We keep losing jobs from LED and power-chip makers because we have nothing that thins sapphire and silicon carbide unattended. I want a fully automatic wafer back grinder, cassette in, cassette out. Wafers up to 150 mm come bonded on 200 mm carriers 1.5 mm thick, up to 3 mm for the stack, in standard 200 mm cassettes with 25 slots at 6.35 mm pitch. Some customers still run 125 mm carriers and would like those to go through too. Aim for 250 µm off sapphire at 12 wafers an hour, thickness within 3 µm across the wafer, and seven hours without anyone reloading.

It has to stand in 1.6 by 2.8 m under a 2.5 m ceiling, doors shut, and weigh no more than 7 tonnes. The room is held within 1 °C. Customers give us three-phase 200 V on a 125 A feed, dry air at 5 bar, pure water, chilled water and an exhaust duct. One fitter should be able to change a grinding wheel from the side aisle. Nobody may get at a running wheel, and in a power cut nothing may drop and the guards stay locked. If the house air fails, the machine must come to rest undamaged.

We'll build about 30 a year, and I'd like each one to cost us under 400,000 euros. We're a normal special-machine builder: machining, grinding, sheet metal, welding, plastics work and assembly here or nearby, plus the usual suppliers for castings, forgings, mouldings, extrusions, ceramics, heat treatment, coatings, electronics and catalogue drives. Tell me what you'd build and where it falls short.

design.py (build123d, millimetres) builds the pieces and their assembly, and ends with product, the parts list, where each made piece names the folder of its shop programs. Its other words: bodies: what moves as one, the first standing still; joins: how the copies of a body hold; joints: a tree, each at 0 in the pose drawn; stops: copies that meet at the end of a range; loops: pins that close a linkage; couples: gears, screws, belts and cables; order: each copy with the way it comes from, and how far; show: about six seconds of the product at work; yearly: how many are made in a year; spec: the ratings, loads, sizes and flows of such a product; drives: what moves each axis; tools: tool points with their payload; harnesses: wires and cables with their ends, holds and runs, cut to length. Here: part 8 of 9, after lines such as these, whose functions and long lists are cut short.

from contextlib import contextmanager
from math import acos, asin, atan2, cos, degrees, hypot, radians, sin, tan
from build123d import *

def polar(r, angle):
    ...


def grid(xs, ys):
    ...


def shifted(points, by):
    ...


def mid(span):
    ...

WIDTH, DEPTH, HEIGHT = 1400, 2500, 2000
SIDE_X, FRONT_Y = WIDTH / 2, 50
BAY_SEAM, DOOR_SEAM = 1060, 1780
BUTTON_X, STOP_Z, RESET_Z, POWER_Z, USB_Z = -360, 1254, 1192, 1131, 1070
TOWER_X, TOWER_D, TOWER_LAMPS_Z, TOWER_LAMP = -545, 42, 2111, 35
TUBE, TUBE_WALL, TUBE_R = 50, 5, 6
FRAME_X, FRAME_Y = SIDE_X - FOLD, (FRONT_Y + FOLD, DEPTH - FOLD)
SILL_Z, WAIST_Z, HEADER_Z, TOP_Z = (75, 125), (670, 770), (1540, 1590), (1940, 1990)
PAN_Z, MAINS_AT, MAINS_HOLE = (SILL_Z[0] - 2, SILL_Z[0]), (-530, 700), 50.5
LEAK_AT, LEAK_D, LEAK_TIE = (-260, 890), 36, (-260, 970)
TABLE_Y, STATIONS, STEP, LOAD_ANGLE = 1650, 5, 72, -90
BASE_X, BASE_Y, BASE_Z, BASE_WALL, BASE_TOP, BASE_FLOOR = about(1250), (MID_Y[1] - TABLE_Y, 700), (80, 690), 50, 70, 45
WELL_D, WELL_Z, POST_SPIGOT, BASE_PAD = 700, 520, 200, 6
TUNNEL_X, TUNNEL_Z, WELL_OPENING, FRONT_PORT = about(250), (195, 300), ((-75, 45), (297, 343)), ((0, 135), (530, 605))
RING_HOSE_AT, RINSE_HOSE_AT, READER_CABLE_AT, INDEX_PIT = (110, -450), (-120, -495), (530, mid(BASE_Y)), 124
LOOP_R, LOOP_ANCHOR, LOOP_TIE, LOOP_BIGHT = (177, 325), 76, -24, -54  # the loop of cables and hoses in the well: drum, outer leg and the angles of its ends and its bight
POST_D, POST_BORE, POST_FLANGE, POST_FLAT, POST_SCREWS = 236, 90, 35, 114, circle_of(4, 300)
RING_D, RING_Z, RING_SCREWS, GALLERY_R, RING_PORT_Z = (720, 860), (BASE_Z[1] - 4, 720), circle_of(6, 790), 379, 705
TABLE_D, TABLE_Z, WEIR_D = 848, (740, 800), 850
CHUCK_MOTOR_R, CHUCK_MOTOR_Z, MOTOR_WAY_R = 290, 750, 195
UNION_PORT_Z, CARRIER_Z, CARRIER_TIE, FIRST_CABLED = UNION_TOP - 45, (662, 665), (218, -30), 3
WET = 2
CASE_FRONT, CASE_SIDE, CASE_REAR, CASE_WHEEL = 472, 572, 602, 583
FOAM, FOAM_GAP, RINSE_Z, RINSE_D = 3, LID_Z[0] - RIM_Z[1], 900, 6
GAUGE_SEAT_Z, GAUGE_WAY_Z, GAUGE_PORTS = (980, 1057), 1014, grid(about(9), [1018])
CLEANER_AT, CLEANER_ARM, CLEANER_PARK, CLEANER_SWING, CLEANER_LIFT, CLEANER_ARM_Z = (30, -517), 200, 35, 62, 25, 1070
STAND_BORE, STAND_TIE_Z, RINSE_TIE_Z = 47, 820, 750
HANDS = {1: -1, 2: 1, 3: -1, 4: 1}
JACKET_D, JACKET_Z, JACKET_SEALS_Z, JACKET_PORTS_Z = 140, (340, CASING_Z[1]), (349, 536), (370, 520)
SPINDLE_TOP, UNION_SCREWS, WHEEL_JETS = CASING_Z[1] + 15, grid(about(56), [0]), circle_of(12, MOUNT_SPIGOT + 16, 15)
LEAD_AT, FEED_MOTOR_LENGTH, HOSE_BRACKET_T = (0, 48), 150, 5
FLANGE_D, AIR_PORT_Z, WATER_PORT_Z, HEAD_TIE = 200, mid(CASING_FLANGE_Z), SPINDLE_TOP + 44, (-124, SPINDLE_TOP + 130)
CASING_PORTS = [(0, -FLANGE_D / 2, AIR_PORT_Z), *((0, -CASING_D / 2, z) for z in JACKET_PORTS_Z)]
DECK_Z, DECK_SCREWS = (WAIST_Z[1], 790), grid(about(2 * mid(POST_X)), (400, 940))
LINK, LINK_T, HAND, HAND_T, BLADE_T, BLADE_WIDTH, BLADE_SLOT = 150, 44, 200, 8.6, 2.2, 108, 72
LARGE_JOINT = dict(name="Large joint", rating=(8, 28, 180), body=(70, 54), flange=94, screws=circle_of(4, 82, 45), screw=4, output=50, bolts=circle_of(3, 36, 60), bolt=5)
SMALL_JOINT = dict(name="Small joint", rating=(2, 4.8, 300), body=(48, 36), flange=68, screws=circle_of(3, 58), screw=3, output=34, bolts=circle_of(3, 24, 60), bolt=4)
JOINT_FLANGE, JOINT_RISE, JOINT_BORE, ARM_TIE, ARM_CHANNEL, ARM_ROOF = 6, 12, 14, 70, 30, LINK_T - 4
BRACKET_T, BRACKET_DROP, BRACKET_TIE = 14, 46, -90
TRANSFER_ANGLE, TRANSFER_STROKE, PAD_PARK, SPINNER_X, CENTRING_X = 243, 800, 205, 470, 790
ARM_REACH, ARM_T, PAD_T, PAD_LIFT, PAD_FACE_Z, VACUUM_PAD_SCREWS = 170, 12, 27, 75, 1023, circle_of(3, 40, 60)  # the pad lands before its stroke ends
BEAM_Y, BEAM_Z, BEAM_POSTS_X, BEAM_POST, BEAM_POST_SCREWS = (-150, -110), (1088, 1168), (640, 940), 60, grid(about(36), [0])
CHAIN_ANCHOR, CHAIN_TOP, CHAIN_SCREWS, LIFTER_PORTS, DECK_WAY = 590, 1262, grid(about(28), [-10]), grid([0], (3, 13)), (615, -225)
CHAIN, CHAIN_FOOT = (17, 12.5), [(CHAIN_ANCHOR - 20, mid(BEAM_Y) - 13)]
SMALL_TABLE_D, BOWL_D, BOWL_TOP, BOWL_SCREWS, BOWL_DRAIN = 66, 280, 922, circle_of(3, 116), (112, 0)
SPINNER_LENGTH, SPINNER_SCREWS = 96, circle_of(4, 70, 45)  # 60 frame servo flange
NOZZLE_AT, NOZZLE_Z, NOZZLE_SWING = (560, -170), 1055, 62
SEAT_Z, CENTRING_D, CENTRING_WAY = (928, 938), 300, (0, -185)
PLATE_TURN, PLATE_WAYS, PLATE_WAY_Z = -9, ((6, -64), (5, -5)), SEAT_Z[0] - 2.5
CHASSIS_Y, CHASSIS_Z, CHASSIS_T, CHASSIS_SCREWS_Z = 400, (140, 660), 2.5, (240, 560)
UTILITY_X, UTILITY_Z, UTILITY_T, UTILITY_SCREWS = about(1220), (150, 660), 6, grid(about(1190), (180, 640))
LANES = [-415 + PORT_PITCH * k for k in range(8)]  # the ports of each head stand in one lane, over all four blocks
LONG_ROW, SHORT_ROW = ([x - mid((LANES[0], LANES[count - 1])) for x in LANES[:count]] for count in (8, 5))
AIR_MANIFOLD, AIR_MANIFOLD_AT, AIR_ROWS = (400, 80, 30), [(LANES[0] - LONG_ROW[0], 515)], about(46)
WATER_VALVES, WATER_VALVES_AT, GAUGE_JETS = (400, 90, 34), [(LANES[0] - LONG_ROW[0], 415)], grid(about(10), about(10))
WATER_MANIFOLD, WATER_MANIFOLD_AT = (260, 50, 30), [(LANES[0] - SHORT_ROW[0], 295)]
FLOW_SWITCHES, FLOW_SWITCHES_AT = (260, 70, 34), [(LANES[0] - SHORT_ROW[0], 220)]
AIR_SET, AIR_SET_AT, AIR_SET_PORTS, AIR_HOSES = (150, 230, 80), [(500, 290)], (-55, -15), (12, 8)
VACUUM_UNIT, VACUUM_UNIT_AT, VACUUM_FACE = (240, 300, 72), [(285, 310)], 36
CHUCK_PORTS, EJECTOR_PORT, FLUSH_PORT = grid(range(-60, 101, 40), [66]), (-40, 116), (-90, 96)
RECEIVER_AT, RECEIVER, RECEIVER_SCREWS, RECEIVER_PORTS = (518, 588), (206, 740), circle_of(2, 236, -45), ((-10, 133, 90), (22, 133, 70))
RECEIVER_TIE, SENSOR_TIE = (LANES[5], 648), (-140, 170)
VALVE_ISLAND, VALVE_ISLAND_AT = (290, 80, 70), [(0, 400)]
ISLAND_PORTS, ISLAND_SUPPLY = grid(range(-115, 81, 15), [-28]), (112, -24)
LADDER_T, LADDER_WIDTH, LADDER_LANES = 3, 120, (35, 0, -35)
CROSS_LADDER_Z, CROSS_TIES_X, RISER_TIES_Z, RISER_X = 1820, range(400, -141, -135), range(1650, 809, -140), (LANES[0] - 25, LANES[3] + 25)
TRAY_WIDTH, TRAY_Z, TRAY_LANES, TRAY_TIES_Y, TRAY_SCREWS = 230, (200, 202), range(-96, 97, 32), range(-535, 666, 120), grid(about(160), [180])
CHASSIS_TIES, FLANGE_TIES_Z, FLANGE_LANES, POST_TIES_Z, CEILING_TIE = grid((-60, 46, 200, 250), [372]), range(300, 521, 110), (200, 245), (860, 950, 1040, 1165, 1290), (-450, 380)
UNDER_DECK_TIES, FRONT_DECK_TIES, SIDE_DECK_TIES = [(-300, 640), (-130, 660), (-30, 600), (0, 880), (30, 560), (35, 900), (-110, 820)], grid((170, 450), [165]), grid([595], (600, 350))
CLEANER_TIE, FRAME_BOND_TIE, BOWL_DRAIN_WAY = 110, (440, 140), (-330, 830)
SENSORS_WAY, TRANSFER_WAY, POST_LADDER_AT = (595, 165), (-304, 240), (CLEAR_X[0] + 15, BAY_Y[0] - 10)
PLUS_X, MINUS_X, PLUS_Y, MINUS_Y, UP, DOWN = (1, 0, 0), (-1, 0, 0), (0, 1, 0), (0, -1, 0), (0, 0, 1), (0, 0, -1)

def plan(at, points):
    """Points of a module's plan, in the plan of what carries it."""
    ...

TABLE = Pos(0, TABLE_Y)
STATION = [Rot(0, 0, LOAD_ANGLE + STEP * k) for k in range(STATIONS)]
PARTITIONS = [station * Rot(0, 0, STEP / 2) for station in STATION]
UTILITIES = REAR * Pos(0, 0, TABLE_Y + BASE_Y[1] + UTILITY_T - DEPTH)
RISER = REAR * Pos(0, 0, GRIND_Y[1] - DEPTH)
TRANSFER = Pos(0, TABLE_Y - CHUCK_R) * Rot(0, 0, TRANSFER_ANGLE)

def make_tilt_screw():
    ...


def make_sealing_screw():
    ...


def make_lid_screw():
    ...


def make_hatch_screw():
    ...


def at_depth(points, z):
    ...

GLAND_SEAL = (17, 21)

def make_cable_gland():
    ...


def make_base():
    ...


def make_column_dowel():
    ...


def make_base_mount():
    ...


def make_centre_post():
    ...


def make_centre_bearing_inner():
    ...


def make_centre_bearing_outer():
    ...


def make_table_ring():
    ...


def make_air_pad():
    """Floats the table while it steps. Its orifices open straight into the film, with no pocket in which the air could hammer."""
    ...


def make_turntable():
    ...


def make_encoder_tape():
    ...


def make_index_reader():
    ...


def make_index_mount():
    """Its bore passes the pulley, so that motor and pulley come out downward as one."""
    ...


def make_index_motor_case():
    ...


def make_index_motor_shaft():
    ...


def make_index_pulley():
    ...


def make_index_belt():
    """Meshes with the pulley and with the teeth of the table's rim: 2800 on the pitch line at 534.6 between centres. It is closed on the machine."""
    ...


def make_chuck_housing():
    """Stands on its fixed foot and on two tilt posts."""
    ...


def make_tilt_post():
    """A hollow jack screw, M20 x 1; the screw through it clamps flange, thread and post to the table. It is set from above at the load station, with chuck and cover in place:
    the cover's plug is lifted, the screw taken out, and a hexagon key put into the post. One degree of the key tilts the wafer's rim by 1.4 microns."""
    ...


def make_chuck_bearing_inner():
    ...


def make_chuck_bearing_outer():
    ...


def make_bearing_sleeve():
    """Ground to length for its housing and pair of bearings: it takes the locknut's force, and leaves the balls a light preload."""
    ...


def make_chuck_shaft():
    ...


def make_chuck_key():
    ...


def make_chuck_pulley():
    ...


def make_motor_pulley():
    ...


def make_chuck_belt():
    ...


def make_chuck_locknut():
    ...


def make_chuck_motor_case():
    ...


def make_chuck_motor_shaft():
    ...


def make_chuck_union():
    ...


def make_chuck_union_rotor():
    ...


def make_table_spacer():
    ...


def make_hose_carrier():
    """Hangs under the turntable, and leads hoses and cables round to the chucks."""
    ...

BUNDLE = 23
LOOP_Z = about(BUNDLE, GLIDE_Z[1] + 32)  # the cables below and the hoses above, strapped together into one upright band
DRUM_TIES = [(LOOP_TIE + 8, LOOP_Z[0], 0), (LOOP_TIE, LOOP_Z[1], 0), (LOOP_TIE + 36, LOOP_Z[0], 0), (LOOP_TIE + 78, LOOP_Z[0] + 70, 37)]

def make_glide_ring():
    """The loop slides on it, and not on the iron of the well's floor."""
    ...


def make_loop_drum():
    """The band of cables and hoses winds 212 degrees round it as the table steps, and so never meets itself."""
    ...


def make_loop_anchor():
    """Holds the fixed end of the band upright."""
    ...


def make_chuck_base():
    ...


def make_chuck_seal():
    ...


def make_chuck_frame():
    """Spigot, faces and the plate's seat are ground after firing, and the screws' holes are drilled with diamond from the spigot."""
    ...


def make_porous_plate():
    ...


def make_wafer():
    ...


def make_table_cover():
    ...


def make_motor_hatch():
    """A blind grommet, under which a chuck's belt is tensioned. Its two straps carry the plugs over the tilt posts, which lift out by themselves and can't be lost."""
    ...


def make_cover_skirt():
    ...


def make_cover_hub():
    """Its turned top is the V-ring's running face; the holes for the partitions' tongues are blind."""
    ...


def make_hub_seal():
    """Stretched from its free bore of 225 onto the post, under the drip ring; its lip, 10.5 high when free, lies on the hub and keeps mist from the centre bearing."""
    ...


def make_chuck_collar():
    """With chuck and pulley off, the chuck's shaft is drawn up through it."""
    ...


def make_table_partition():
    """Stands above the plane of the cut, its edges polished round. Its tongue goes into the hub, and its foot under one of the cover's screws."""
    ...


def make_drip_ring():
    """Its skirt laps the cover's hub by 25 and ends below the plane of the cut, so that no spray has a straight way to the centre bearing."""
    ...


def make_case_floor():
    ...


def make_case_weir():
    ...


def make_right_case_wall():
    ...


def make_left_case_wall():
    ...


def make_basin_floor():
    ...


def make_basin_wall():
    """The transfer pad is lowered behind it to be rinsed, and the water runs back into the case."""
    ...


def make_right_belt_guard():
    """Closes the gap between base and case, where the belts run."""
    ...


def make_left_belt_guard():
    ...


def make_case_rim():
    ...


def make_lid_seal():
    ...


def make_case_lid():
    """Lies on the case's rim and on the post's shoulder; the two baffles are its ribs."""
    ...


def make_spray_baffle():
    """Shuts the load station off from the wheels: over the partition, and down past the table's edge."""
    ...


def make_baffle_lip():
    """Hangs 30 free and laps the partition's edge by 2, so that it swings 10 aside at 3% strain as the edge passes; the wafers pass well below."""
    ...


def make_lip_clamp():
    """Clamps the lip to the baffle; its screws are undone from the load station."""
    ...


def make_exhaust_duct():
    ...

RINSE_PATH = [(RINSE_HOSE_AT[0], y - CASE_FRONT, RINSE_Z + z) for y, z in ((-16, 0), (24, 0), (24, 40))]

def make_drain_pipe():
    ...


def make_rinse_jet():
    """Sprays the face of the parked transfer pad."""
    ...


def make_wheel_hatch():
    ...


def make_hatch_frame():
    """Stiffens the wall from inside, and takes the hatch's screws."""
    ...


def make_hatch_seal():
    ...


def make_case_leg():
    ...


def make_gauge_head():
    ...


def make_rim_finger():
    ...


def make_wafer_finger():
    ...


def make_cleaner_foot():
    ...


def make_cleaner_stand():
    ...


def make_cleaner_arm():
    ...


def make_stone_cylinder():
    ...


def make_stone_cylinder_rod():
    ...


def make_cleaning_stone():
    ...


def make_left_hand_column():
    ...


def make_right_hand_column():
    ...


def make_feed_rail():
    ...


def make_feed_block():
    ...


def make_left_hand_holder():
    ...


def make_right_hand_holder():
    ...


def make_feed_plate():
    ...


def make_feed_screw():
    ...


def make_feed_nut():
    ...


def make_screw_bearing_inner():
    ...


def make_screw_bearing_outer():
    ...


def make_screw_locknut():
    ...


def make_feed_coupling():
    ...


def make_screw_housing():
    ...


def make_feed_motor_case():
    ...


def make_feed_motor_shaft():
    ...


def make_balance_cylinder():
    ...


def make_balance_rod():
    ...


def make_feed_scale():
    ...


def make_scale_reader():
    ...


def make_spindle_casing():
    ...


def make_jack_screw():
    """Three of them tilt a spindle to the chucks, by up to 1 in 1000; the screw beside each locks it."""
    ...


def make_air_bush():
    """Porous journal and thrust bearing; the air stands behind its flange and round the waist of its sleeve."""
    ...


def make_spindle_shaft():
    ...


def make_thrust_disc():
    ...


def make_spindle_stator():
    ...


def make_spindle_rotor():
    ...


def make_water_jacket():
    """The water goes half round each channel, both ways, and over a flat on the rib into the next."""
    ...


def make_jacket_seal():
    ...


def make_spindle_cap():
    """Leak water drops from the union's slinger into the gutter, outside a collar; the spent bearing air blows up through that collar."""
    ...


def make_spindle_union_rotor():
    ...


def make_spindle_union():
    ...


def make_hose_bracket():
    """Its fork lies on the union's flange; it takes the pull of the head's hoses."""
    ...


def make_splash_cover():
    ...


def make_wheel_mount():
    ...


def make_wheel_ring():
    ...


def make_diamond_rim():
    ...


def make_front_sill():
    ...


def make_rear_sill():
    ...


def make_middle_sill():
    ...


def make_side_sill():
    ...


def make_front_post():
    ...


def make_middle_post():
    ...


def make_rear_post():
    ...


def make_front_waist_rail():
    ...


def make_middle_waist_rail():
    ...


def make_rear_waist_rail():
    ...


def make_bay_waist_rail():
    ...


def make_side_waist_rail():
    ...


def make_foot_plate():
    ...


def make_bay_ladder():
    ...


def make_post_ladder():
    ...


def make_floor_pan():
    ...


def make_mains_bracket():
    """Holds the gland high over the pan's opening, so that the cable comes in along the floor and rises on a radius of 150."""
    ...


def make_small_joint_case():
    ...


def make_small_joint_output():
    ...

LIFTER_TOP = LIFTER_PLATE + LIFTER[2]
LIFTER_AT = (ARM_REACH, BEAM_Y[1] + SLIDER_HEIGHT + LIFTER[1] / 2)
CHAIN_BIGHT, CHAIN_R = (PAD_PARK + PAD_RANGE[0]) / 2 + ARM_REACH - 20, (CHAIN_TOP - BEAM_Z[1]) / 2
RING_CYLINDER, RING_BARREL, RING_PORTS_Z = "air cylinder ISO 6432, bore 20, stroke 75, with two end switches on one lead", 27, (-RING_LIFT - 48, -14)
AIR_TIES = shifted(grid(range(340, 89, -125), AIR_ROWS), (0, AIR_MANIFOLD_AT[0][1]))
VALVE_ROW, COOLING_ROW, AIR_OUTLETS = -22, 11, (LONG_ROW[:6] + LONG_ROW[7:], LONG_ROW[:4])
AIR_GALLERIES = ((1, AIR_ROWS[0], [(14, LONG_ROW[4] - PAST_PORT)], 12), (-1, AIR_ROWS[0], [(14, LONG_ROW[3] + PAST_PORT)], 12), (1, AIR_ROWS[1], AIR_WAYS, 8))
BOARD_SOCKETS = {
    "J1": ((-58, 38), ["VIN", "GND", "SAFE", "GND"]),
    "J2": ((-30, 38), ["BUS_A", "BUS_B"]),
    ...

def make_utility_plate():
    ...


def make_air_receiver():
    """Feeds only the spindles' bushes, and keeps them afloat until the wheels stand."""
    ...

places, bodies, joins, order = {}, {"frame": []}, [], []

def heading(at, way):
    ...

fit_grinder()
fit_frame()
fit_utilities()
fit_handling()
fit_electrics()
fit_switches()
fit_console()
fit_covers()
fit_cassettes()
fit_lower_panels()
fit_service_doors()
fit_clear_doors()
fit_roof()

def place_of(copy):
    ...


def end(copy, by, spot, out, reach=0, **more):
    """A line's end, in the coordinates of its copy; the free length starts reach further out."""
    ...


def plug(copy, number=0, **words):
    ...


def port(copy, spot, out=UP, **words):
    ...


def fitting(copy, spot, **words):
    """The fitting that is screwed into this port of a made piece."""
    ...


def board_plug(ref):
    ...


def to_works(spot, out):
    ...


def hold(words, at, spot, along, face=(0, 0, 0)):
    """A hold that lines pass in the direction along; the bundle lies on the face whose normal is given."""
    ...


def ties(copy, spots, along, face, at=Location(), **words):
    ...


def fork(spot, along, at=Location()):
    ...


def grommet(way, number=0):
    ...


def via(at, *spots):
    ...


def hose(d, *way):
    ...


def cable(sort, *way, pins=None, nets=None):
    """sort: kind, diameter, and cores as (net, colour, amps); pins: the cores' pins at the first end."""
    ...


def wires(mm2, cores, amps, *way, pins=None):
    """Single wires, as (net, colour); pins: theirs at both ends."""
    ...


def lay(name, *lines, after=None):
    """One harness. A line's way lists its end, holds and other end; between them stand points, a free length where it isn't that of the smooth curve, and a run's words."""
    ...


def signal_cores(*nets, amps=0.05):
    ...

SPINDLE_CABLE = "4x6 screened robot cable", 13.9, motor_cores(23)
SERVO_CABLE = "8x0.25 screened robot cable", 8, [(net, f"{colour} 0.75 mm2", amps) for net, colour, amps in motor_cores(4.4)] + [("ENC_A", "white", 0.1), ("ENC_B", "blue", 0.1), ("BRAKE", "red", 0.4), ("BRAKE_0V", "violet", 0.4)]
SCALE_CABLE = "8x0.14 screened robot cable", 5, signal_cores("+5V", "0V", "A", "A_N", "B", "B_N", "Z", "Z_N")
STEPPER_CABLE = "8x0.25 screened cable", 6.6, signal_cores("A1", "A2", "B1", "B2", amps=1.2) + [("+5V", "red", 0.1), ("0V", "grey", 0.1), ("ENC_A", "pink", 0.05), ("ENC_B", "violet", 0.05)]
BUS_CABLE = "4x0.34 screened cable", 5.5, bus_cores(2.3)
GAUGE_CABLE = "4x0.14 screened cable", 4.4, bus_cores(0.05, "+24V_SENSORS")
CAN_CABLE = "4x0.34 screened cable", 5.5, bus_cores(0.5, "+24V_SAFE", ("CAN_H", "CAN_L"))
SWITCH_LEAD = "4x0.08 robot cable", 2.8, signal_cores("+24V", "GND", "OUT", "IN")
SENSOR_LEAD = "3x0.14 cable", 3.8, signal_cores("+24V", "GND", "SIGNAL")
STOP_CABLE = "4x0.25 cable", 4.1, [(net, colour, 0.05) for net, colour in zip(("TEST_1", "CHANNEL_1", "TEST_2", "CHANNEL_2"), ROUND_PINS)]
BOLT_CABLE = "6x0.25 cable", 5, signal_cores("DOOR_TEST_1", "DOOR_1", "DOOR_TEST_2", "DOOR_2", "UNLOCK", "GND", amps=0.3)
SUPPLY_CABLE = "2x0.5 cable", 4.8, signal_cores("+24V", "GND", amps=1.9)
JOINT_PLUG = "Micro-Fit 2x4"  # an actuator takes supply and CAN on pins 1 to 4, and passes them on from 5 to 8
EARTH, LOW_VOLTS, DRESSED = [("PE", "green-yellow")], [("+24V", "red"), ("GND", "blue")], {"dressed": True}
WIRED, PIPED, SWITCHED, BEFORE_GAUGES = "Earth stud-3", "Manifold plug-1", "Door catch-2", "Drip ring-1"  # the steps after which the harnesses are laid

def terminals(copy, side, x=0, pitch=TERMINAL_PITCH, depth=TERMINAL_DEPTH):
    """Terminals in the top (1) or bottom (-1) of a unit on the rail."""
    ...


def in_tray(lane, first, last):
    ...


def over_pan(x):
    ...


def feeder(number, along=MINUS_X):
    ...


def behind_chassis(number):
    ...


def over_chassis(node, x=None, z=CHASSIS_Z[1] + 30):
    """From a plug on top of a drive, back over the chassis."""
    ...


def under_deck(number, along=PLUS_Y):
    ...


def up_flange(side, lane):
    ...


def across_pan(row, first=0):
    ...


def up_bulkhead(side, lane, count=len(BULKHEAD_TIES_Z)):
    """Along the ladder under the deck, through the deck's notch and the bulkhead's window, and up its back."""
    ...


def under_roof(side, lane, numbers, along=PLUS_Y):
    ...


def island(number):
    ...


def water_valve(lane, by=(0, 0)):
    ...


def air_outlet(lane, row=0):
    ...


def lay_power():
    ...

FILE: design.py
def lay_head(k):
    side, front = (1 if k < 3 else -1), k in (1, 4)
    head, casing, amplifier, lane = place_of(f"Spindle casing-{k}"), f"Spindle casing-{k}", f"Servo amplifier-{3 + 2 * side}", 2 * front
    climb = up_bulkhead(side, lane)
    roof = under_roof(side, lane, range(3 if front else 6))
    gland = hold({"by": f"Cable gland-{k}"}, head, (*LEAD_AT, SPINDLE_TOP + mid(GLAND_SEAL)), DOWN)
    reader = plug(f"Scale reader-{k}")
    to_spindle = [*climb[:-1], (side * 460, 1285, 1890)] if front else [*climb, *roof[:3], *under_roof(side, 2, [4], (-0.7 * side, 1, 0)), 635, (side * 270, 1955, 1870)]
    to_reader = [(side * 590, 1670, 1800), (side * 620, 1670, 1450)] if front else [(side * 600, 1990, 1800), (side * 560, 2020, 1450)]
    lay(f"Head {k} cables", cable(SPINDLE_CABLE, *over_chassis(plug(f"Spindle inverter-{ {1: 2, 2: 1, 3: 4, 4: 3}[k]}", 4), side * (465 if front else 575), 715), 435 if front else 415,
                                  *to_spindle, gland, plug(f"Spindle stator-{k}", after=f"Spindle stator-{k}")),
        cable(SERVO_CABLE, *over_chassis(plug(amplifier, 5 - front), side * (380 if front else 440), 715 if front else 740), *climb, *roof[:2 if front else 4], 390 if front else 510, plug(f"Feed motor case-{k}")),
        cable(SCALE_CABLE, *over_chassis(plug(amplifier, 8 - front), side * (395 if front else 470), 720 if front else 745), *climb, *roof, *to_reader, reader), after=WIRED)
    lane = {1: 0, 2: 1, 4: 2, 3: 3}[k]
    u = LANES[lane]
    trunk = [fork((u, UTILITY_Z[1], 58), PLUS_Y, UTILITIES), *ties("Riser ladder-1", at_depth(grid([u], RISER_TIES_Z[::-1]), -LADDER_T), PLUS_Y, DOWN, RISER)]
    if side < 0:
        trunk += ties("Cross ladder-1", at_depth(grid(CROSS_TIES_X[::-1], [CROSS_LADDER_Z + LADDER_LANES[2 - front]]), -LADDER_T), PLUS_X, DOWN, RISER)
    trunk += under_roof(side, 2 - front, (8, 7, 6) if front else [8], MINUS_Y)
    y, z = HEAD_TIE
    loop = [*((480, (side * 500, 1770, 1865)) if front else [(side * 410, 1965, 1925)]),  # a front head's hoses pass under the rear head's cables
            *ties(f"Hose bracket-{k}", [(0, y, z)], DOWN, MINUS_Y, head)]
    balance = [*under_roof(side, 1, (5, 4), MINUS_Y)] if front else [(side * 520, 2060, 1820), (side * 505, 1995, 1680)]
    lay(f"Head {k} hoses", hose(8, air_outlet(lane), *via(UTILITIES, (u + 9, 545, 78)), *trunk, *loop, *via(head, (0, y - 34, JACKET_PORTS_Z[0] - 40)), fitting(casing, CASING_PORTS[0])),
        hose(8, fitting("Water manifold-1", (SHORT_ROW[lane], COOLING_ROW, WATER_MANIFOLD[2])), *via(UTILITIES, (u + 10, 370, 95)), *trunk, *loop, *via(head, (11, y - 18, JACKET_PORTS_Z[0] + 60)), fitting(casing, CASING_PORTS[1])),
        hose(8, port("Flow switches-1", (SHORT_ROW[lane], COOLING_ROW, FLOW_SWITCHES[2])), *via(UTILITIES, (u - 10, 300, 105)), *trunk, *loop, *via(head, (-10, y - 12, JACKET_PORTS_Z[1] + 50)), fitting(casing, CASING_PORTS[2])),
        hose(8, water_valve(lane), *via(UTILITIES, (u - 8, 445, 88)), *trunk, *loop, port(f"Spindle union-{k}", (0, -21, WATER_PORT_Z - SPINDLE_TOP), MINUS_Y)),
        hose(6, air_outlet(lane, 1), *via(UTILITIES, (u, 572, 68)), *trunk, *balance, port(f"Balance cylinder-{k}", (0, -37.5, 20), MINUS_Y)), after=PIPED)


def lay_chucks():
    """Cables and hoses roll as one band between the well's wall and the drum, and go round the carrier to the five chucks."""
    def round_table(copy, r, angle, z, face, slope=0):
        return ties(copy, [(r, 0, z)], (0, *polar(1, slope)), face, TABLE * Rot(0, 0, angle), after="Encoder tape-1")[0]

    def band(z, x, tie):
        inner, outer = LOOP_R[0] + BUNDLE / 2, LOOP_R[1]
        bight = plan(Rot(0, 0, LOOP_BIGHT) * Pos((inner + outer) / 2, 0), [polar((outer - inner) / 2, -angle) for angle in range(0, 181, 45)])
        return [*via(TABLE, (x, mid(WELL_OPENING[1]), 340), (x, mid(WELL_OPENING[1]), z - 75)),
                hold({"tie": "Loop anchor-1"}, place_of("Loop anchor-1"), (BUNDLE / 2, -16, z), MINUS_Y, MINUS_X),
                *via(TABLE, *at_depth([polar(outer, angle) for angle in range(LOOP_ANCHOR - 20, LOOP_BIGHT + 10, -18)] + bight, z)),
                round_table("Loop drum-1", LOOP_R[0], *DRUM_TIES[tie][:2], PLUS_X)]

    r, back = CARRIER_TIE
    trunk = [fork((CHASSIS_TIES[1][0], CHASSIS_Y + 45, 570), DOWN), behind_chassis(1), *over_pan(TRAY_LANES[3]), *in_tray(3, 0, 6), *band(LOOP_Z[0], -22, 0),
             *(round_table("Loop drum-1", LOOP_R[0], angle, z, PLUS_X, slope) for angle, z, slope in DRUM_TIES[2:])]
    lines = []
    for k in ((FIRST_CABLED + n) % STATIONS for n in range(STATIONS)):
        trunk += [round_table("Hose carrier-1", r, LOAD_ANGLE + STEP * k + back, CARRIER_Z[1], UP), *via(TABLE * STATION[k], (r, 0, CARRIER_Z[1] + 18))]
        lines.append(cable(SERVO_CABLE, *over_chassis(plug(f"Servo amplifier-{2 + k // 3}", 4 + k % 3), 15 + 45 * (k // 3), 675 + 14 * (k % 3)), *trunk,
                           *via(TABLE * PARTITIONS[k], (MOTOR_WAY_R, -3, TABLE_Z[0]), (MOTOR_WAY_R + 3, 0, TABLE_Z[1])), plug(f"Chuck motor case-{k + 1}", after="Encoder tape-1")))
    lay("Chuck cables", *lines, after=WIRED)
    trunk, lines = [fork((170, 250, 100), (-1, -0.5, 0), UTILITIES), *in_tray(1, 10, 8), *band(LOOP_Z[1], -56, 1)], []
    for k in ((FIRST_CABLED - 1 + n) % STATIONS for n in range(STATIONS)):
        trunk += [round_table("Hose carrier-1", r, LOAD_ANGLE + STEP * k + back, CARRIER_Z[0], DOWN)]
        u, z = shifted([CHUCK_PORTS[k]], VACUUM_UNIT_AT[0])[0]
        lines.append(hose(8, port("Vacuum unit-1", (*CHUCK_PORTS[k], VACUUM_FACE)), *via(UTILITIES, (u - 8 * k, z - 48, 100)), *trunk, port(f"Chuck union-{k + 1}", (0, -20, UNION_PORT_Z), MINUS_Y, after="Encoder tape-1")))
        trunk += via(TABLE * STATION[k], (r, 20, CARRIER_Z[0] - 12))
    lay("Chuck hoses", *lines, after=PIPED)


def lay_table():
    trunk = [fork((CHASSIS_TIES[2][0], CHASSIS_Y + 45, 570), DOWN), behind_chassis(2), *over_pan(TRAY_LANES[5]), *in_tray(5, 0, 4)]
    x, y = READER_CABLE_AT
    lay("Index cables", cable(SERVO_CABLE, *over_chassis(plug("Servo amplifier-4", 4), 180, 675), *trunk, *in_tray(5, 5, 8), plug("Index motor case-1")),
        cable(SCALE_CABLE, *over_chassis(plug("Servo amplifier-4", 7), 195), *trunk, *via(TABLE, (200, y, 262), (x - 60, y, 420), (x, y, BASE_Z[1] - BASE_TOP), (x + 5, y - 5, BASE_Z[1])), plug("Index reader-1")), after=WIRED)
    x, y = RING_HOSE_AT
    lay("Pad air", hose(6, island(12), (85, 985, 430), (x, 1085, 555), *via(TABLE, (x, y, BASE_Z[1] - BASE_TOP), (x - 2, y - 2, BASE_Z[1] - 10), (70, y - 11, RING_PORT_Z + 5), (26, y - 15, RING_PORT_Z)),
                        fitting("Table ring-1", (0, -RING_D[1] / 2, RING_PORT_Z), after="Air pad-1")), after=PIPED)
    post = [hold({"by": "glue", "on": "Centre post-1", "after": BEFORE_GAUGES}, TABLE, (0, -POST_BORE / 2, z), UP, PLUS_Y) for z in (WELL_Z + 20, GAUGE_WAY_Z - 130)]  # bonded tie mounts
    front, rear, lines = in_tray(4, 0, 3), [fork((130, 290, 95), (0.4, -1, 0), UTILITIES * Pos(2 * -130, 0)), *in_tray(4, 10, 5)], []
    for k in HANDS:
        gauge, (air, water) = f"Gauge head-{k}", ((POST_FLAT, *spot) for spot in GAUGE_PORTS)

        def turn_out(y, z):
            return via(TABLE * STATION[k], (8, y, z - 45), (POST_BORE / 2 + 5, y, z))

        lines += [cable(GAUGE_CABLE, board_plug("J4"), (480, 320, 130), (420, CHASSIS_Y, 90), feeder(1), *over_pan(TRAY_LANES[4]), *front, *post, *turn_out(0, GAUGE_WAY_Z - 5), plug(gauge, after=BEFORE_GAUGES), pins=range(4 * k - 3, 4 * k + 1)),
                  hose(4, island(7 + k), (TRAY_LANES[4], 975, 295), *front, *post, *turn_out(*air[1:]), port(gauge, air, MINUS_X, after=BEFORE_GAUGES)),
                  hose(4, water_valve(6, GAUGE_JETS[k - 1]), *rear, *post, *turn_out(*water[1:]), port(gauge, water, MINUS_X, after=BEFORE_GAUGES))]
    lay("Gauge lines", *lines, after=WIRED)
    stand, arm = place_of("Cleaner stand-1"), place_of("Cleaner arm-1")
    rise = [fork((CLEANER_AT[0], 1110, 560), (0, 1, 1)), *ties("Cleaner stand-1", [(-STAND_BORE / 2, 0, STAND_TIE_Z)], UP, PLUS_X, stand)]
    along = [*via(arm, (0, 0, -50), (0, 0, ARM_T), (35, 0, ARM_T + 38)), *ties("Cleaner arm-1", [(CLEANER_TIE, 0, ARM_T)], PLUS_X, UP, arm)]
    coil = via(stand, *((*polar(16, 270 + 90 * k), STAND_TIE_Z + 45 + 27 * k) for k in range(5)))  # slack to plug the actuator in
    lay("Cleaner lines", hose(4, island(13), (70, 990, 440), *rise, *along, *via(arm, (CLEANER_ARM - 24, 0, ARM_T + 28)), port("Stone cylinder-1", (0, 0, 0))),
        cable(SWITCH_LEAD, plug("Valve island-1", 5, fitted_in_place=True), *rise, *along, *via(arm, (CLEANER_ARM - 35, -25, ARM_T + 6), (CLEANER_ARM - 8, -48, -10)), plug("Stone cylinder-1")),
        cable(CAN_CABLE, *over_chassis(plug("Robot controller-1", 6), -35, 735), under_deck(4), under_deck(5), (CLEANER_AT[0], 990, 640), (CLEANER_AT[0], 1050, 545), *rise, *coil,
              end("Small joint case-1", JOINT_PLUG, (15, 0, -SMALL_JOINT["body"][1]), DOWN, 8, row=PLUS_Y, after="@cleaner stand")), after=WIRED)


def lay_utilities():
    deep = AIR_MANIFOLD[2] / 2
    inlets = [fitting("Air manifold-1", (side * AIR_MANIFOLD[0] / 2, y, deep)) for side, y, _, _ in AIR_GALLERIES]
    rows = [ties("Utility plate-1", at_depth(AIR_TIES[row::2], 0), MINUS_X, UP, UTILITIES) for row in (0, 1)]
    lay("Air supply", *(hose(d, port("Air set-1", (x, 60, deep), PLUS_Y), *row, inlet) for x, d, row, inlet in zip(AIR_SET_PORTS, AIR_HOSES, rows, inlets[::2])),
        hose(8, air_outlet(5), *via(UTILITIES, (LANES[5], 535, 76)), *ties("Utility plate-1", [(*RECEIVER_TIE, 0)], PLUS_Y, UP, UTILITIES), port("Air receiver-1", RECEIVER_PORTS[0], MINUS_X)),
        hose(12, port("Air receiver-1", RECEIVER_PORTS[1], DOWN), inlets[1]),
        hose(8, air_outlet(7), *via(UTILITIES, (-30, 485, 100), (180, 440, 100)), port("Vacuum unit-1", (*EJECTOR_PORT, VACUUM_FACE))),
        hose(8, air_outlet(4), *via(UTILITIES, (LANES[4] + 20, 420, 115), (-125, 250, 90)), *in_tray(6, 10, 0), (110, 975, 290), port("Valve island-1", (*ISLAND_SUPPLY, VALVE_ISLAND[2] / 2))), after=PIPED)
    drain = port("Vacuum unit-1", (-78, 40 - VACUUM_UNIT[1] / 2, VACUUM_UNIT[2] / 2 + 2), MINUS_Y)
    lay("Back-flush", hose(8, water_valve(7), *via(UTILITIES, (-40, 395, 98), (135, 403, 98)), port("Vacuum unit-1", (*FLUSH_PORT, VACUUM_FACE))),
        hose(8, drain, (drain["at"].X, drain["at"].Y + 5, 95), to_works((drain["at"].X, DEPTH, 45), MINUS_Y)), after=PIPED)
    x, y = RINSE_HOSE_AT
    trunk = [fork((-90, 255, 110), (1, -0.5, 0), UTILITIES), *in_tray(2, 10, 2)]
    lay("Rinse water", hose(6, water_valve(5), *trunk, *via(TABLE, (x, y, BASE_Z[1] - 2 * BASE_TOP), (x, y + 5, BASE_Z[1] - 10)), *ties("Left belt guard-1", [(x, -CASE_FRONT, RINSE_TIE_Z)], UP, MINUS_Y, TABLE),
                            *via(TABLE, (x, y - 24, RINSE_Z - 35)), end("Rinse jet-1", "fitting", RINSE_PATH[0], MINUS_Y)),
        hose(6, water_valve(4), *trunk, *in_tray(2, 1, 0), (-200, 990, 300), (-450, 950, 620), grommet("Beam", 2), (-475, 948, NOZZLE_Z + 25), fitting("Nozzle post-1", (0, 0, NOZZLE_Z + 18))), after=WIRED)
    bowl = fitting("Bowl floor-1", (*BOWL_DRAIN, DECK_Z[1]))
    x, y = BOWL_DRAIN_WAY
    lay("Bowl drain", hose(16, bowl, (bowl["at"].X, bowl["at"].Y, 600), (x, y, PAN_Z[1] + 10), (x - 80, y, 10), to_works((-SIDE_X + 5, y, 9), PLUS_X)), after=WIRED)
    lay("Valve bus", cable(BUS_CABLE, board_plug("J3"), (455, 325, 135), (430, CHASSIS_Y + 10, 100), feeder(2), *over_pan(TRAY_LANES[6]), (100, 935, 200), (101, 945, 370), plug("Valve island-1", 0)),
        cable(BUS_CABLE, plug("Valve island-1", 1), (70, 940, 380), (-80, 985, 240), *in_tray(0, 0, 10), *via(UTILITIES, (80, 280, 50)), plug("Vacuum unit-1", 0)),
        cable(BUS_CABLE, plug("Vacuum unit-1", 1), plug("Water valves-1", 0)), cable(BUS_CABLE, plug("Water valves-1", 1), plug("Flow switches-1", 0)),
        cable(SENSOR_LEAD, plug("Vacuum unit-1", 2), *via(UTILITIES, (425, 535, 45), (480, 470, 55)), plug("Air set-1")),
        cable(SENSOR_LEAD, plug("Flow switches-1", 1), *ties("Utility plate-1", [(*SENSOR_TIE, 0)], MINUS_Y, UP, UTILITIES), (140, 2370, 50), plug("Leak sensor-1")),
        cable(SENSOR_LEAD, plug("Valve island-1", 2), (-245, 1040, 280), (LEAK_TIE[0], 1020, 125), *ties("Floor pan-1", [(*LEAK_TIE, PAN_Z[1])], MINUS_Y, UP), plug("Leak sensor-2")), after=WIRED)

def lay_robot():
    """The blade's hose and, beside it, four fine wires from plug to plug pass the hollow joints along their axes."""
    turn, trunk, length, short = place_of("Large joint case-1"), place_of("Robot trunk-1"), LARGE_JOINT["body"][1], SMALL_JOINT["body"][1]
    links = [(copy, place_of(copy), f"Small joint case-{k + 2}") for k, copy in enumerate(("Upper arm-1", "Forearm-1"))]

    def foot(y):
        return ties("Robot bracket-1", [(BRACKET_TIE, y, -BRACKET_T)], PLUS_X, DOWN, turn)[0]

    def into(link, y):
        copy, at, tip = links[link]
        return [*via(at, (0, 0, -JOINT_RISE - (length, 8)[link]), (0, 0, 0), (28, 0, ARM_CHANNEL - 5)), *ties(copy, [(ARM_TIE, y, ARM_ROOF)], PLUS_X, DOWN, at, after=tip)]

    up_trunk = via(turn, (-30, 0, 3 - length), (0, 0, 35 - length), (0, 0, JOINT_RISE + 22))
    mount = hold({"by": "glue", "on": "Robot trunk-1", "after": "Robot trunk-1"}, trunk, (LARGE_JOINT["body"][0] / 2, 0, 100), UP, MINUS_X)  # a bonded tie mount
    out_of = [via(at, (ARM_TIE + 28, 0, ARM_CHANNEL - 5), (LINK - 22, 0, LINK_T - short)) for _, at, _ in links]
    lay("Blade hose", hose(4, island(7), (-5, 975, 450), (0, 960, 690), under_deck(3, MINUS_Y), (-40, 790, 700), (-55, 715, 580), foot(3), *up_trunk, *into(0, -3), *out_of[0], *into(1, -3), *out_of[1],
                           fitting("Robot hand-1", (0, 0, 0), after="@forearm")), after=WIRED)
    plugs = [end(copy, JOINT_PLUG, spot, out, 8, row=row, fitted_in_place=True, after=after) for copy, spot, out, row, after in (
        ("Large joint case-1", (-LARGE_JOINT["body"][0] / 2, 0, 28 - length), MINUS_X, PLUS_Y, "Large joint case-1"), ("Large joint case-2", (20, 0, -length), DOWN, PLUS_Y, "Robot trunk-1"),
        *((tip, (-SMALL_JOINT["body"][0] / 2, 9, 16 - short), MINUS_X, UP, tip) for _, _, tip in links))]
    ways = ([*over_chassis(plug("Robot controller-1", 5), -55, 720), under_deck(2), (-65, 675, 700), (-60, 673, 590), foot(-3), plugs[0]],
            [plugs[0], *via(turn, (-62, 0, 14 - length)), *up_trunk, mount, plugs[1]],
            [plugs[1], *via(place_of("Large joint case-2"), (8, -8, -28 - length)), *into(0, 3), plugs[2]],
            [plugs[2], *via(links[0][1], (LINK - 50, 0, 16), (LINK - 22, -2, LINK_T - short + 2)), *into(1, 3), plugs[3]])
    pins = [[(first + k, 1 + k) for k in range(4)] for first in (1, 5, 5, 5)]
    lay("Robot wires", *(wires(0.5, [("+24V_SAFE", "red"), LOW_VOLTS[1]], amps, *way, pins=pairs[:2]) for way, pairs, amps in zip(ways, pins, (4.3, 2.7, 1, 0.5))),
        *(wires(0.25, [("CAN_H", "white"), ("CAN_L", "green")], 0.05, *way, pins=pairs[2:]) for way, pairs in zip(ways, pins)), after=WIRED)
    lay("Lift cable", cable(SERVO_CABLE, *over_chassis(plug("Servo amplifier-4", 5), 225, 705), (CHASSIS_TIES[3][0], CHASSIS_Y + 40, 620), behind_chassis(3), plug("Lift slider-1")), after=WIRED)


def lay_handling():
    lay("Transfer cable", cable(SERVO_CABLE, plug("Servo amplifier-1", 6), grommet("Transfer"), plug("Transfer slider-1")), after=WIRED)
    lay("Spinner cable", cable(SERVO_CABLE, *over_chassis(plug("Servo amplifier-3", 6), 20, 745), under_deck(1), (-165, 800, 715), (-215, 845, 690), (-240, 890, 700), plug("Spinner motor case-1")), after=WIRED)
    lay("Nozzle stepper cable", cable(STEPPER_CABLE, *over_chassis(plug("Robot controller-1", 3), -140, 715), under_deck(0), (-420, 850, 690), grommet("Beam", 1), (-470, 915, 860), (-462, 865, 885), (-448, 860, 840), plug("Stepper case-1")), after=WIRED)
    lay("Centring stepper cable", cable(STEPPER_CABLE, *over_chassis(plug("Robot controller-1", 4), -150, 730), under_deck(0), (-340, 800, 705), grommet("Centring", 1), (-325, 790, 845), (-262, 720, 838), plug("Stepper case-2")), after=WIRED)
    lay("Table vacuum", hose(4, island(6), (-60, 985, 430), port("Spinner motor case-1", (0, 0, -SPINNER_LENGTH), DOWN)),
        hose(4, island(3), (-130, 975, 420), grommet("Centring"), (-345, 868, 890), fitting("Centring plate-1", (0, -CENTRING_D / 2, PLATE_WAY_Z))), after=WIRED)
    ring_lines = [(-100, 940, 690), under_deck(6, MINUS_Y)]
    lay("Splash ring lines", *(hose(4, island(4 + k), (-75 + 15 * k, 980, 440), *ring_lines, port("Ring cylinder-1", (0, RING_BARREL / 2, z), PLUS_Y)) for k, z in enumerate(RING_PORTS_Z)),
        cable(SWITCH_LEAD, plug("Valve island-1", 4), (-190, 1040, 480), *ring_lines, (-220, 765, 745), (-325, 790, 745), plug("Ring cylinder-1")), after=WIRED)
    bracket, top, lane = place_of("Chain bracket-1"), CHAIN_TOP - PAD_FACE_Z - PAD_T - ARM_T - LIFTER_TOP, mid(BEAM_Y) - LIFTER_AT[1]
    inset = CHAIN[1] / 2
    chain = CHAIN_ANCHOR + PAD_PARK + ARM_REACH - 2 * CHAIN_BIGHT + radians(180) * (CHAIN_R - inset)
    bight = [(x, mid(BEAM_Y), z) for x, z in shifted([polar(CHAIN_R - inset, angle) for angle in (270, 180, 90)], (CHAIN_BIGHT, BEAM_Z[1] + CHAIN_R))]
    trunk = [fork((-250, 1000, 450), (-1, -0.3, 1)), grommet("Beam"), *via(TRANSFER, (665, -180, BEAM_Z[0])), hold({"tie": "Transfer beam-1"}, TRANSFER, (CHAIN_ANCHOR, mid(BEAM_Y), BEAM_Z[1] + inset), MINUS_X),
             {"chain": True}, chain, *via(TRANSFER, *bight), hold({"tie": "Chain bracket-1", "along": heading(TRANSFER, MINUS_X)}, bracket, (0, lane, top - inset), PLUS_X),
             *via(bracket, (58, lane / 2 - 12, top - 14)), *ties("Chain bracket-1", [(0, WET / 2 - 30, top - 20)], MINUS_X, PLUS_Y, bracket)]
    lay("Transfer hoses", *(hose(4, island(k), *trunk, *via(bracket, (-42, y - 12, top - 5), (-20, y, top + 5)), port("Pad cylinder-1", (x, y, LIFTER_TOP))) for k, (x, y) in enumerate(LIFTER_PORTS)),
        hose(4, island(2), *trunk, *via(bracket, (-125, 15, top - 15)), fitting("Transfer arm-1", (0, 0, ARM_T))),
        cable(SWITCH_LEAD, plug("Valve island-1", 3), *trunk, *via(bracket, (-78, -10, 12)), plug("Pad cylinder-1")), after=WIRED)


def lay_controls():
    for number, side in ((1, -1), (2, 1)):
        climb = up_bulkhead(side, 1)
        start = [plug("Safety relay-1", 0), *across_pan(0)] if side < 0 else [plug("Safety relay-1", 2), (480, 270, 105)]
        trunk = [*start, *up_flange(side, 0), (side * 615, 290, 715), (side * 590, 430, 725)]
        lay(f"{'Left' if side < 0 else 'Right'} guard lines", cable(STOP_CABLE, *trunk, *climb[:-4], (side * 572, 1115, 1365), plug(f"Stop switch-{number}")),
            cable(BOLT_CABLE, *trunk, *climb, *under_roof(side, 1, range(4)), (side * 645, DOOR_SEAM + side * 22 - 25, 1900), plug(f"Door interlock-{number}"), pins=range(5, 11)), after=SWITCHED)
    trunk = [*up_flange(1, 1), grommet("Sensor")]
    front, right = (ties("Deck-1", at_depth(spots[::-1], DECK_Z[1]), along, UP) for spots, along in ((FRONT_DECK_TIES, MINUS_X), (SIDE_DECK_TIES, PLUS_Y)))
    x, y = SENSORS_WAY
    front, right = [(x - 45, y, DECK_Z[1] + 40), *front], [(x, y + 45, DECK_Z[1] + 40), *right]
    lay("Bay sensors", *(cable(SENSOR_LEAD, board_plug("J6"), *trunk, *way, plug(f"Cassette sensor-{k + 1}"), pins=range(3 * k + 1, 3 * k + 4), nets=BOARD_SOCKETS["J6"][1][3 * k:])
                         for k, way in enumerate((front, front[:2], right[:2], right))),
        *(cable(STOP_CABLE, plug("Safety relay-1", 3), (490, 230, 115), *trunk, *way, plug(f"Door catch-{k + 1}"), pins=range(4 * k + 1, 4 * k + 5))
          for k, way in enumerate(([*front[:2], (170, 160, 845)], [*right[:2], (585, 620, 845)]))), after=SWITCHED)
    row = across_pan(1)
    into_console = fork((POST_LADDER_AT[0] + 15, FRAME_Y[0] - 22, WAIST_Z[0] + 10), UP)
    post = [into_console, (POST_LADDER_AT[0] + 8, FRAME_Y[0] - 16, WAIST_Z[1]), *ties("Post ladder-1", [(*POST_LADDER_AT, z) for z in POST_TIES_Z], UP, MINUS_Y)]
    trunk, panel = [*row[1:], *up_flange(-1, 1)], [board_plug("J5"), row[0]]
    above = [(TOWER_X, FRAME_Y[0] + TUBE / 2, HEADER_Z[0] - 20), {"cover": "sleeve"}, fork((TOWER_X, FRAME_Y[0] + TUBE / 2, HEADER_Z[1] + 30), UP)]

    def from_board(pins, *way):
        return cable((f"{len(pins)}x0.25 cable", 4.1, signal_cores(*(BOARD_SOCKETS["J5"][1][pin - 1] for pin in pins), amps=0.2)), *panel, *trunk, *way, pins=pins)

    def to_screen(number):
        socket = plug("Monitor-1", number)
        return *post[:-1], (socket["at"].X, 135, socket["at"].Z - 55), socket

    def from_computer(number):
        socket = plug("Computer-1", number)
        return socket, (-290, 105, socket["at"].Z), (-520, 60, 540)

    lay("Console lines", from_board((1, 2, 3, 4), *post, *above, plug("Tower body-1")), from_board((5, 6), *post[:-2], (-420, 95, RESET_Z), plug("Buzzer-1")),
        from_board((7, 8, 9, 10), *post[:-2], (-420, 95, POWER_Z), plug("Power switch-1")),
        cable(STOP_CABLE, plug("Safety relay-1", 1), row[0], *trunk, *post[:-1], (-420, 105, STOP_Z), plug("Stop switch-3")),
        cable(SUPPLY_CABLE, terminals("Terminal strip-1", -1, 32), *trunk, *to_screen(0)),
        cable(SUPPLY_CABLE, terminals("Terminal strip-1", -1, 48), *trunk, *post, *above, (-520, 170, HEADER_Z[1] + 75), *ties("Bay ceiling-1", [(*CEILING_TIE, HEADER_Z[0])], PLUS_Y, UP), plug("Filter fan-1")),
        cable(("HDMI cable", 6, []), *from_computer(4), *to_screen(1)), cable(("USB cable", 4, []), *from_computer(5), *to_screen(2)),
        cable(("USB cable", 4, []), *from_computer(6), *post[:-3], (-420, 95, USB_Z), plug("Usb socket-1")), after="@console")


lay_power()
for head_number in HANDS:
    lay_head(head_number)
lay_chucks()
lay_table()
lay_utilities()
lay_robot()
lay_handling()
lay_controls()


def copies(piece, shape):
    return [at * shape for at in places[piece]]


if __name__ == "__main__":
    assembly = Compound(children=[
        *copies("Base", make_base()),  # Base
        *copies("Base mount", make_base_mount()),  # Base mount
        *copies("Utility plate", make_utility_plate()),  # Utility plate
        *copies("Glide ring", make_glide_ring()),  # Glide ring
        *copies("Loop anchor", make_loop_anchor()),  # Loop anchor
        *copies("Centre post", make_centre_post()),  # Centre post
        *copies("Table ring", make_table_ring()),  # Table ring
        *copies("Air pad", make_air_pad()),  # Air pad
        *copies("Turntable", make_turntable()),  # Turntable
        *copies("Chuck housing", make_chuck_housing()),  # Chuck housing
        *copies("Tilt post", make_tilt_post()),  # Tilt post
        *copies("Chuck bearing inner", make_chuck_bearing_inner()),  # Chuck bearing inner
        *copies("Chuck bearing outer", make_chuck_bearing_outer()),  # Chuck bearing outer
        *copies("Chuck shaft", make_chuck_shaft()),  # Chuck shaft
        *copies("Bearing sleeve", make_bearing_sleeve()),  # Bearing sleeve
        *copies("Tilt screw", make_tilt_screw()),  # Tilt screw
        *copies("Chuck key", make_chuck_key()),  # Chuck key
        *copies("Chuck pulley", make_chuck_pulley()),  # Chuck pulley
        *copies("Chuck locknut", make_chuck_locknut()),  # Chuck locknut
        *copies("Chuck motor case", make_chuck_motor_case()),  # Chuck motor case
        *copies("Chuck motor shaft", make_chuck_motor_shaft()),  # Chuck motor shaft
        *copies("Motor pulley", make_motor_pulley()),  # Motor pulley
        *copies("Chuck belt", make_chuck_belt()),  # Chuck belt
        *copies("Table spacer", make_table_spacer()),  # Table spacer
        *copies("Chuck union", make_chuck_union()),  # Chuck union
        *copies("Chuck union rotor", make_chuck_union_rotor()),  # Chuck union rotor
        *copies("Hose carrier", make_hose_carrier()),  # Hose carrier
        *copies("Loop drum", make_loop_drum()),  # Loop drum
        *copies("Encoder tape", make_encoder_tape()),  # Encoder tape
        *copies("Centre bearing inner", make_centre_bearing_inner()),  # Centre bearing inner
        *copies("Centre bearing outer", make_centre_bearing_outer()),  # Centre bearing outer
        *copies("Index mount", make_index_mount()),  # Index mount
        *copies("Index motor case", make_index_motor_case()),  # Index motor case
        *copies("Index motor shaft", make_index_motor_shaft()),  # Index motor shaft
        *copies("Index pulley", make_index_pulley()),  # Index pulley
        *copies("Index belt", make_index_belt()),  # Index belt
        *copies("Index reader", make_index_reader()),  # Index reader
        *copies("Case leg", make_case_leg()),  # Case leg
        *copies("Case floor", make_case_floor()),  # Case floor
        *copies("Case weir", make_case_weir()),  # Case weir
        *copies("Right case wall", make_right_case_wall()),  # Right case wall
        *copies("Left case wall", make_left_case_wall()),  # Left case wall
        *copies("Rinse jet", make_rinse_jet()),  # Rinse jet
        *copies("Basin floor", make_basin_floor()),  # Basin floor
        *copies("Basin wall", make_basin_wall()),  # Basin wall
        *copies("Hatch frame", make_hatch_frame()),  # Hatch frame
        *copies("Case rim", make_case_rim()),  # Case rim
        *copies("Right belt guard", make_right_belt_guard()),  # Right belt guard
        *copies("Left belt guard", make_left_belt_guard()),  # Left belt guard
        *copies("Drain pipe", make_drain_pipe()),  # Drain pipe
        *copies("Sealing screw", make_sealing_screw()),  # Sealing screw
        *copies("Table cover", make_table_cover()),  # Table cover
        *copies("Cover skirt", make_cover_skirt()),  # Cover skirt
        *copies("Cover hub", make_cover_hub()),  # Cover hub
        *copies("Chuck collar", make_chuck_collar()),  # Chuck collar
        *copies("Motor hatch", make_motor_hatch()),  # Motor hatch
        *copies("Table partition", make_table_partition()),  # Table partition
        *copies("Hub seal", make_hub_seal()),  # Hub seal
        *copies("Drip ring", make_drip_ring()),  # Drip ring
        *copies("Chuck seal", make_chuck_seal()),  # Chuck seal
        *copies("Chuck base", make_chuck_base()),  # Chuck base
        *copies("Chuck frame", make_chuck_frame()),  # Chuck frame
        *copies("Porous plate", make_porous_plate()),  # Porous plate
        *copies("Wafer", make_wafer()),  # Wafer
        *copies("Gauge head", make_gauge_head()),  # Gauge head
        *copies("Rim finger", make_rim_finger()),  # Rim finger
        *copies("Wafer finger", make_wafer_finger()),  # Wafer finger
        *copies("Lid seal", make_lid_seal()),  # Lid seal
        *copies("Case lid", make_case_lid()),  # Case lid
        *copies("Exhaust duct", make_exhaust_duct()),  # Exhaust duct
        *copies("Spray baffle", make_spray_baffle()),  # Spray baffle
        *copies("Baffle lip", make_baffle_lip()),  # Baffle lip
        *copies("Lip clamp", make_lip_clamp()),  # Lip clamp
        *copies("Lid screw", make_lid_screw()),  # Lid screw
        *copies("Cleaner foot", make_cleaner_foot()),  # Cleaner foot
        *copies("Cleaner stand", make_cleaner_stand()),  # Cleaner stand
        *copies("Small joint case", make_small_joint_case()),  # Small joint case
        *copies("Small joint output", make_small_joint_output()),  # Small joint output
        *copies("Cleaner arm", make_cleaner_arm()),  # Cleaner arm
        *copies("Stone cylinder", make_stone_cylinder()),  # Stone cylinder
        *copies("Stone cylinder rod", make_stone_cylinder_rod()),  # Stone cylinder rod
        *copies("Cleaning stone", make_cleaning_stone()),  # Cleaning stone
        *copies("Right hand column", make_right_hand_column()),  # Right hand column
        *copies("Column dowel", make_column_dowel()),  # Column dowel
        *copies("Feed rail", make_feed_rail()),  # Feed rail
        *copies("Feed block", make_feed_block()),  # Feed block
        *copies("Right hand holder", make_right_hand_holder()),  # Right hand holder
        *copies("Feed scale", make_feed_scale()),  # Feed scale
        *copies("Scale reader", make_scale_reader()),  # Scale reader
        *copies("Spindle casing", make_spindle_casing()),  # Spindle casing
        *copies("Air bush", make_air_bush()),  # Air bush
        *copies("Spindle shaft", make_spindle_shaft()),  # Spindle shaft
        *copies("Thrust disc", make_thrust_disc()),  # Thrust disc
        *copies("Water jacket", make_water_jacket()),  # Water jacket
        *copies("Jacket seal", make_jacket_seal()),  # Jacket seal
        *copies("Spindle stator", make_spindle_stator()),  # Spindle stator
        *copies("Spindle rotor", make_spindle_rotor()),  # Spindle rotor
        *copies("Spindle cap", make_spindle_cap()),  # Spindle cap
        *copies("Cable gland", make_cable_gland()),  # Cable gland
        *copies("Spindle union", make_spindle_union()),  # Spindle union
        *copies("Spindle union rotor", make_spindle_union_rotor()),  # Spindle union rotor
        *copies("Splash cover", make_splash_cover()),  # Splash cover
        *copies("Jack screw", make_jack_screw()),  # Jack screw
        *copies("Feed screw", make_feed_screw()),  # Feed screw
        *copies("Feed nut", make_feed_nut()),  # Feed nut
        *copies("Feed plate", make_feed_plate()),  # Feed plate
        *copies("Screw bearing inner", make_screw_bearing_inner()),  # Screw bearing inner
        *copies("Screw bearing outer", make_screw_bearing_outer()),  # Screw bearing outer
        *copies("Screw locknut", make_screw_locknut()),  # Screw locknut
        *copies("Feed coupling", make_feed_coupling()),  # Feed coupling
        *copies("Screw housing", make_screw_housing()),  # Screw housing
        *copies("Feed motor case", make_feed_motor_case()),  # Feed motor case
        *copies("Feed motor shaft", make_feed_motor_shaft()),  # Feed motor shaft
        *copies("Balance cylinder", make_balance_cylinder()),  # Balance cylinder
        *copies("Balance rod", make_balance_rod()),  # Balance rod
        *copies("Hose bracket", make_hose_bracket()),  # Hose bracket
        *copies("Wheel mount", make_wheel_mount()),  # Wheel mount
        *copies("Wheel ring", make_wheel_ring()),  # Wheel ring
        *copies("Diamond rim", make_diamond_rim()),  # Diamond rim
        *copies("Left hand column", make_left_hand_column()),  # Left hand column
        *copies("Left hand holder", make_left_hand_holder()),  # Left hand holder
        *copies("Air receiver", make_air_receiver()),  # Air receiver
        *copies("Hatch seal", make_hatch_seal()),  # Hatch seal
        *copies("Wheel hatch", make_wheel_hatch()),  # Wheel hatch
        *copies("Hatch screw", make_hatch_screw()),  # Hatch screw
        *copies("Front sill", make_front_sill()),  # Front sill
        *copies("Side sill", make_side_sill()),  # Side sill
        *copies("Middle sill", make_middle_sill()),  # Middle sill
        *copies("Rear sill", make_rear_sill()),  # Rear sill
        *copies("Foot plate", make_foot_plate()),  # Foot plate
        *copies("Floor pan", make_floor_pan()),  # Floor pan
        *copies("Mains bracket", make_mains_bracket()),  # Mains bracket
        *copies("Front post", make_front_post()),  # Front post
        *copies("Middle post", make_middle_post()),  # Middle post
        *copies("Rear post", make_rear_post()),  # Rear post
        *copies("Front waist rail", make_front_waist_rail()),  # Front waist rail
        *copies("Middle waist rail", make_middle_waist_rail()),  # Middle waist rail
        *copies("Rear waist rail", make_rear_waist_rail()),  # Rear waist rail
        *copies("Bay waist rail", make_bay_waist_rail()),  # Bay waist rail
        *copies("Side waist rail", make_side_waist_rail()),  # Side waist rail
        *copies("Bay ladder", make_bay_ladder()),  # Bay ladder
        *copies("Post ladder", make_post_ladder()),  # Post ladder
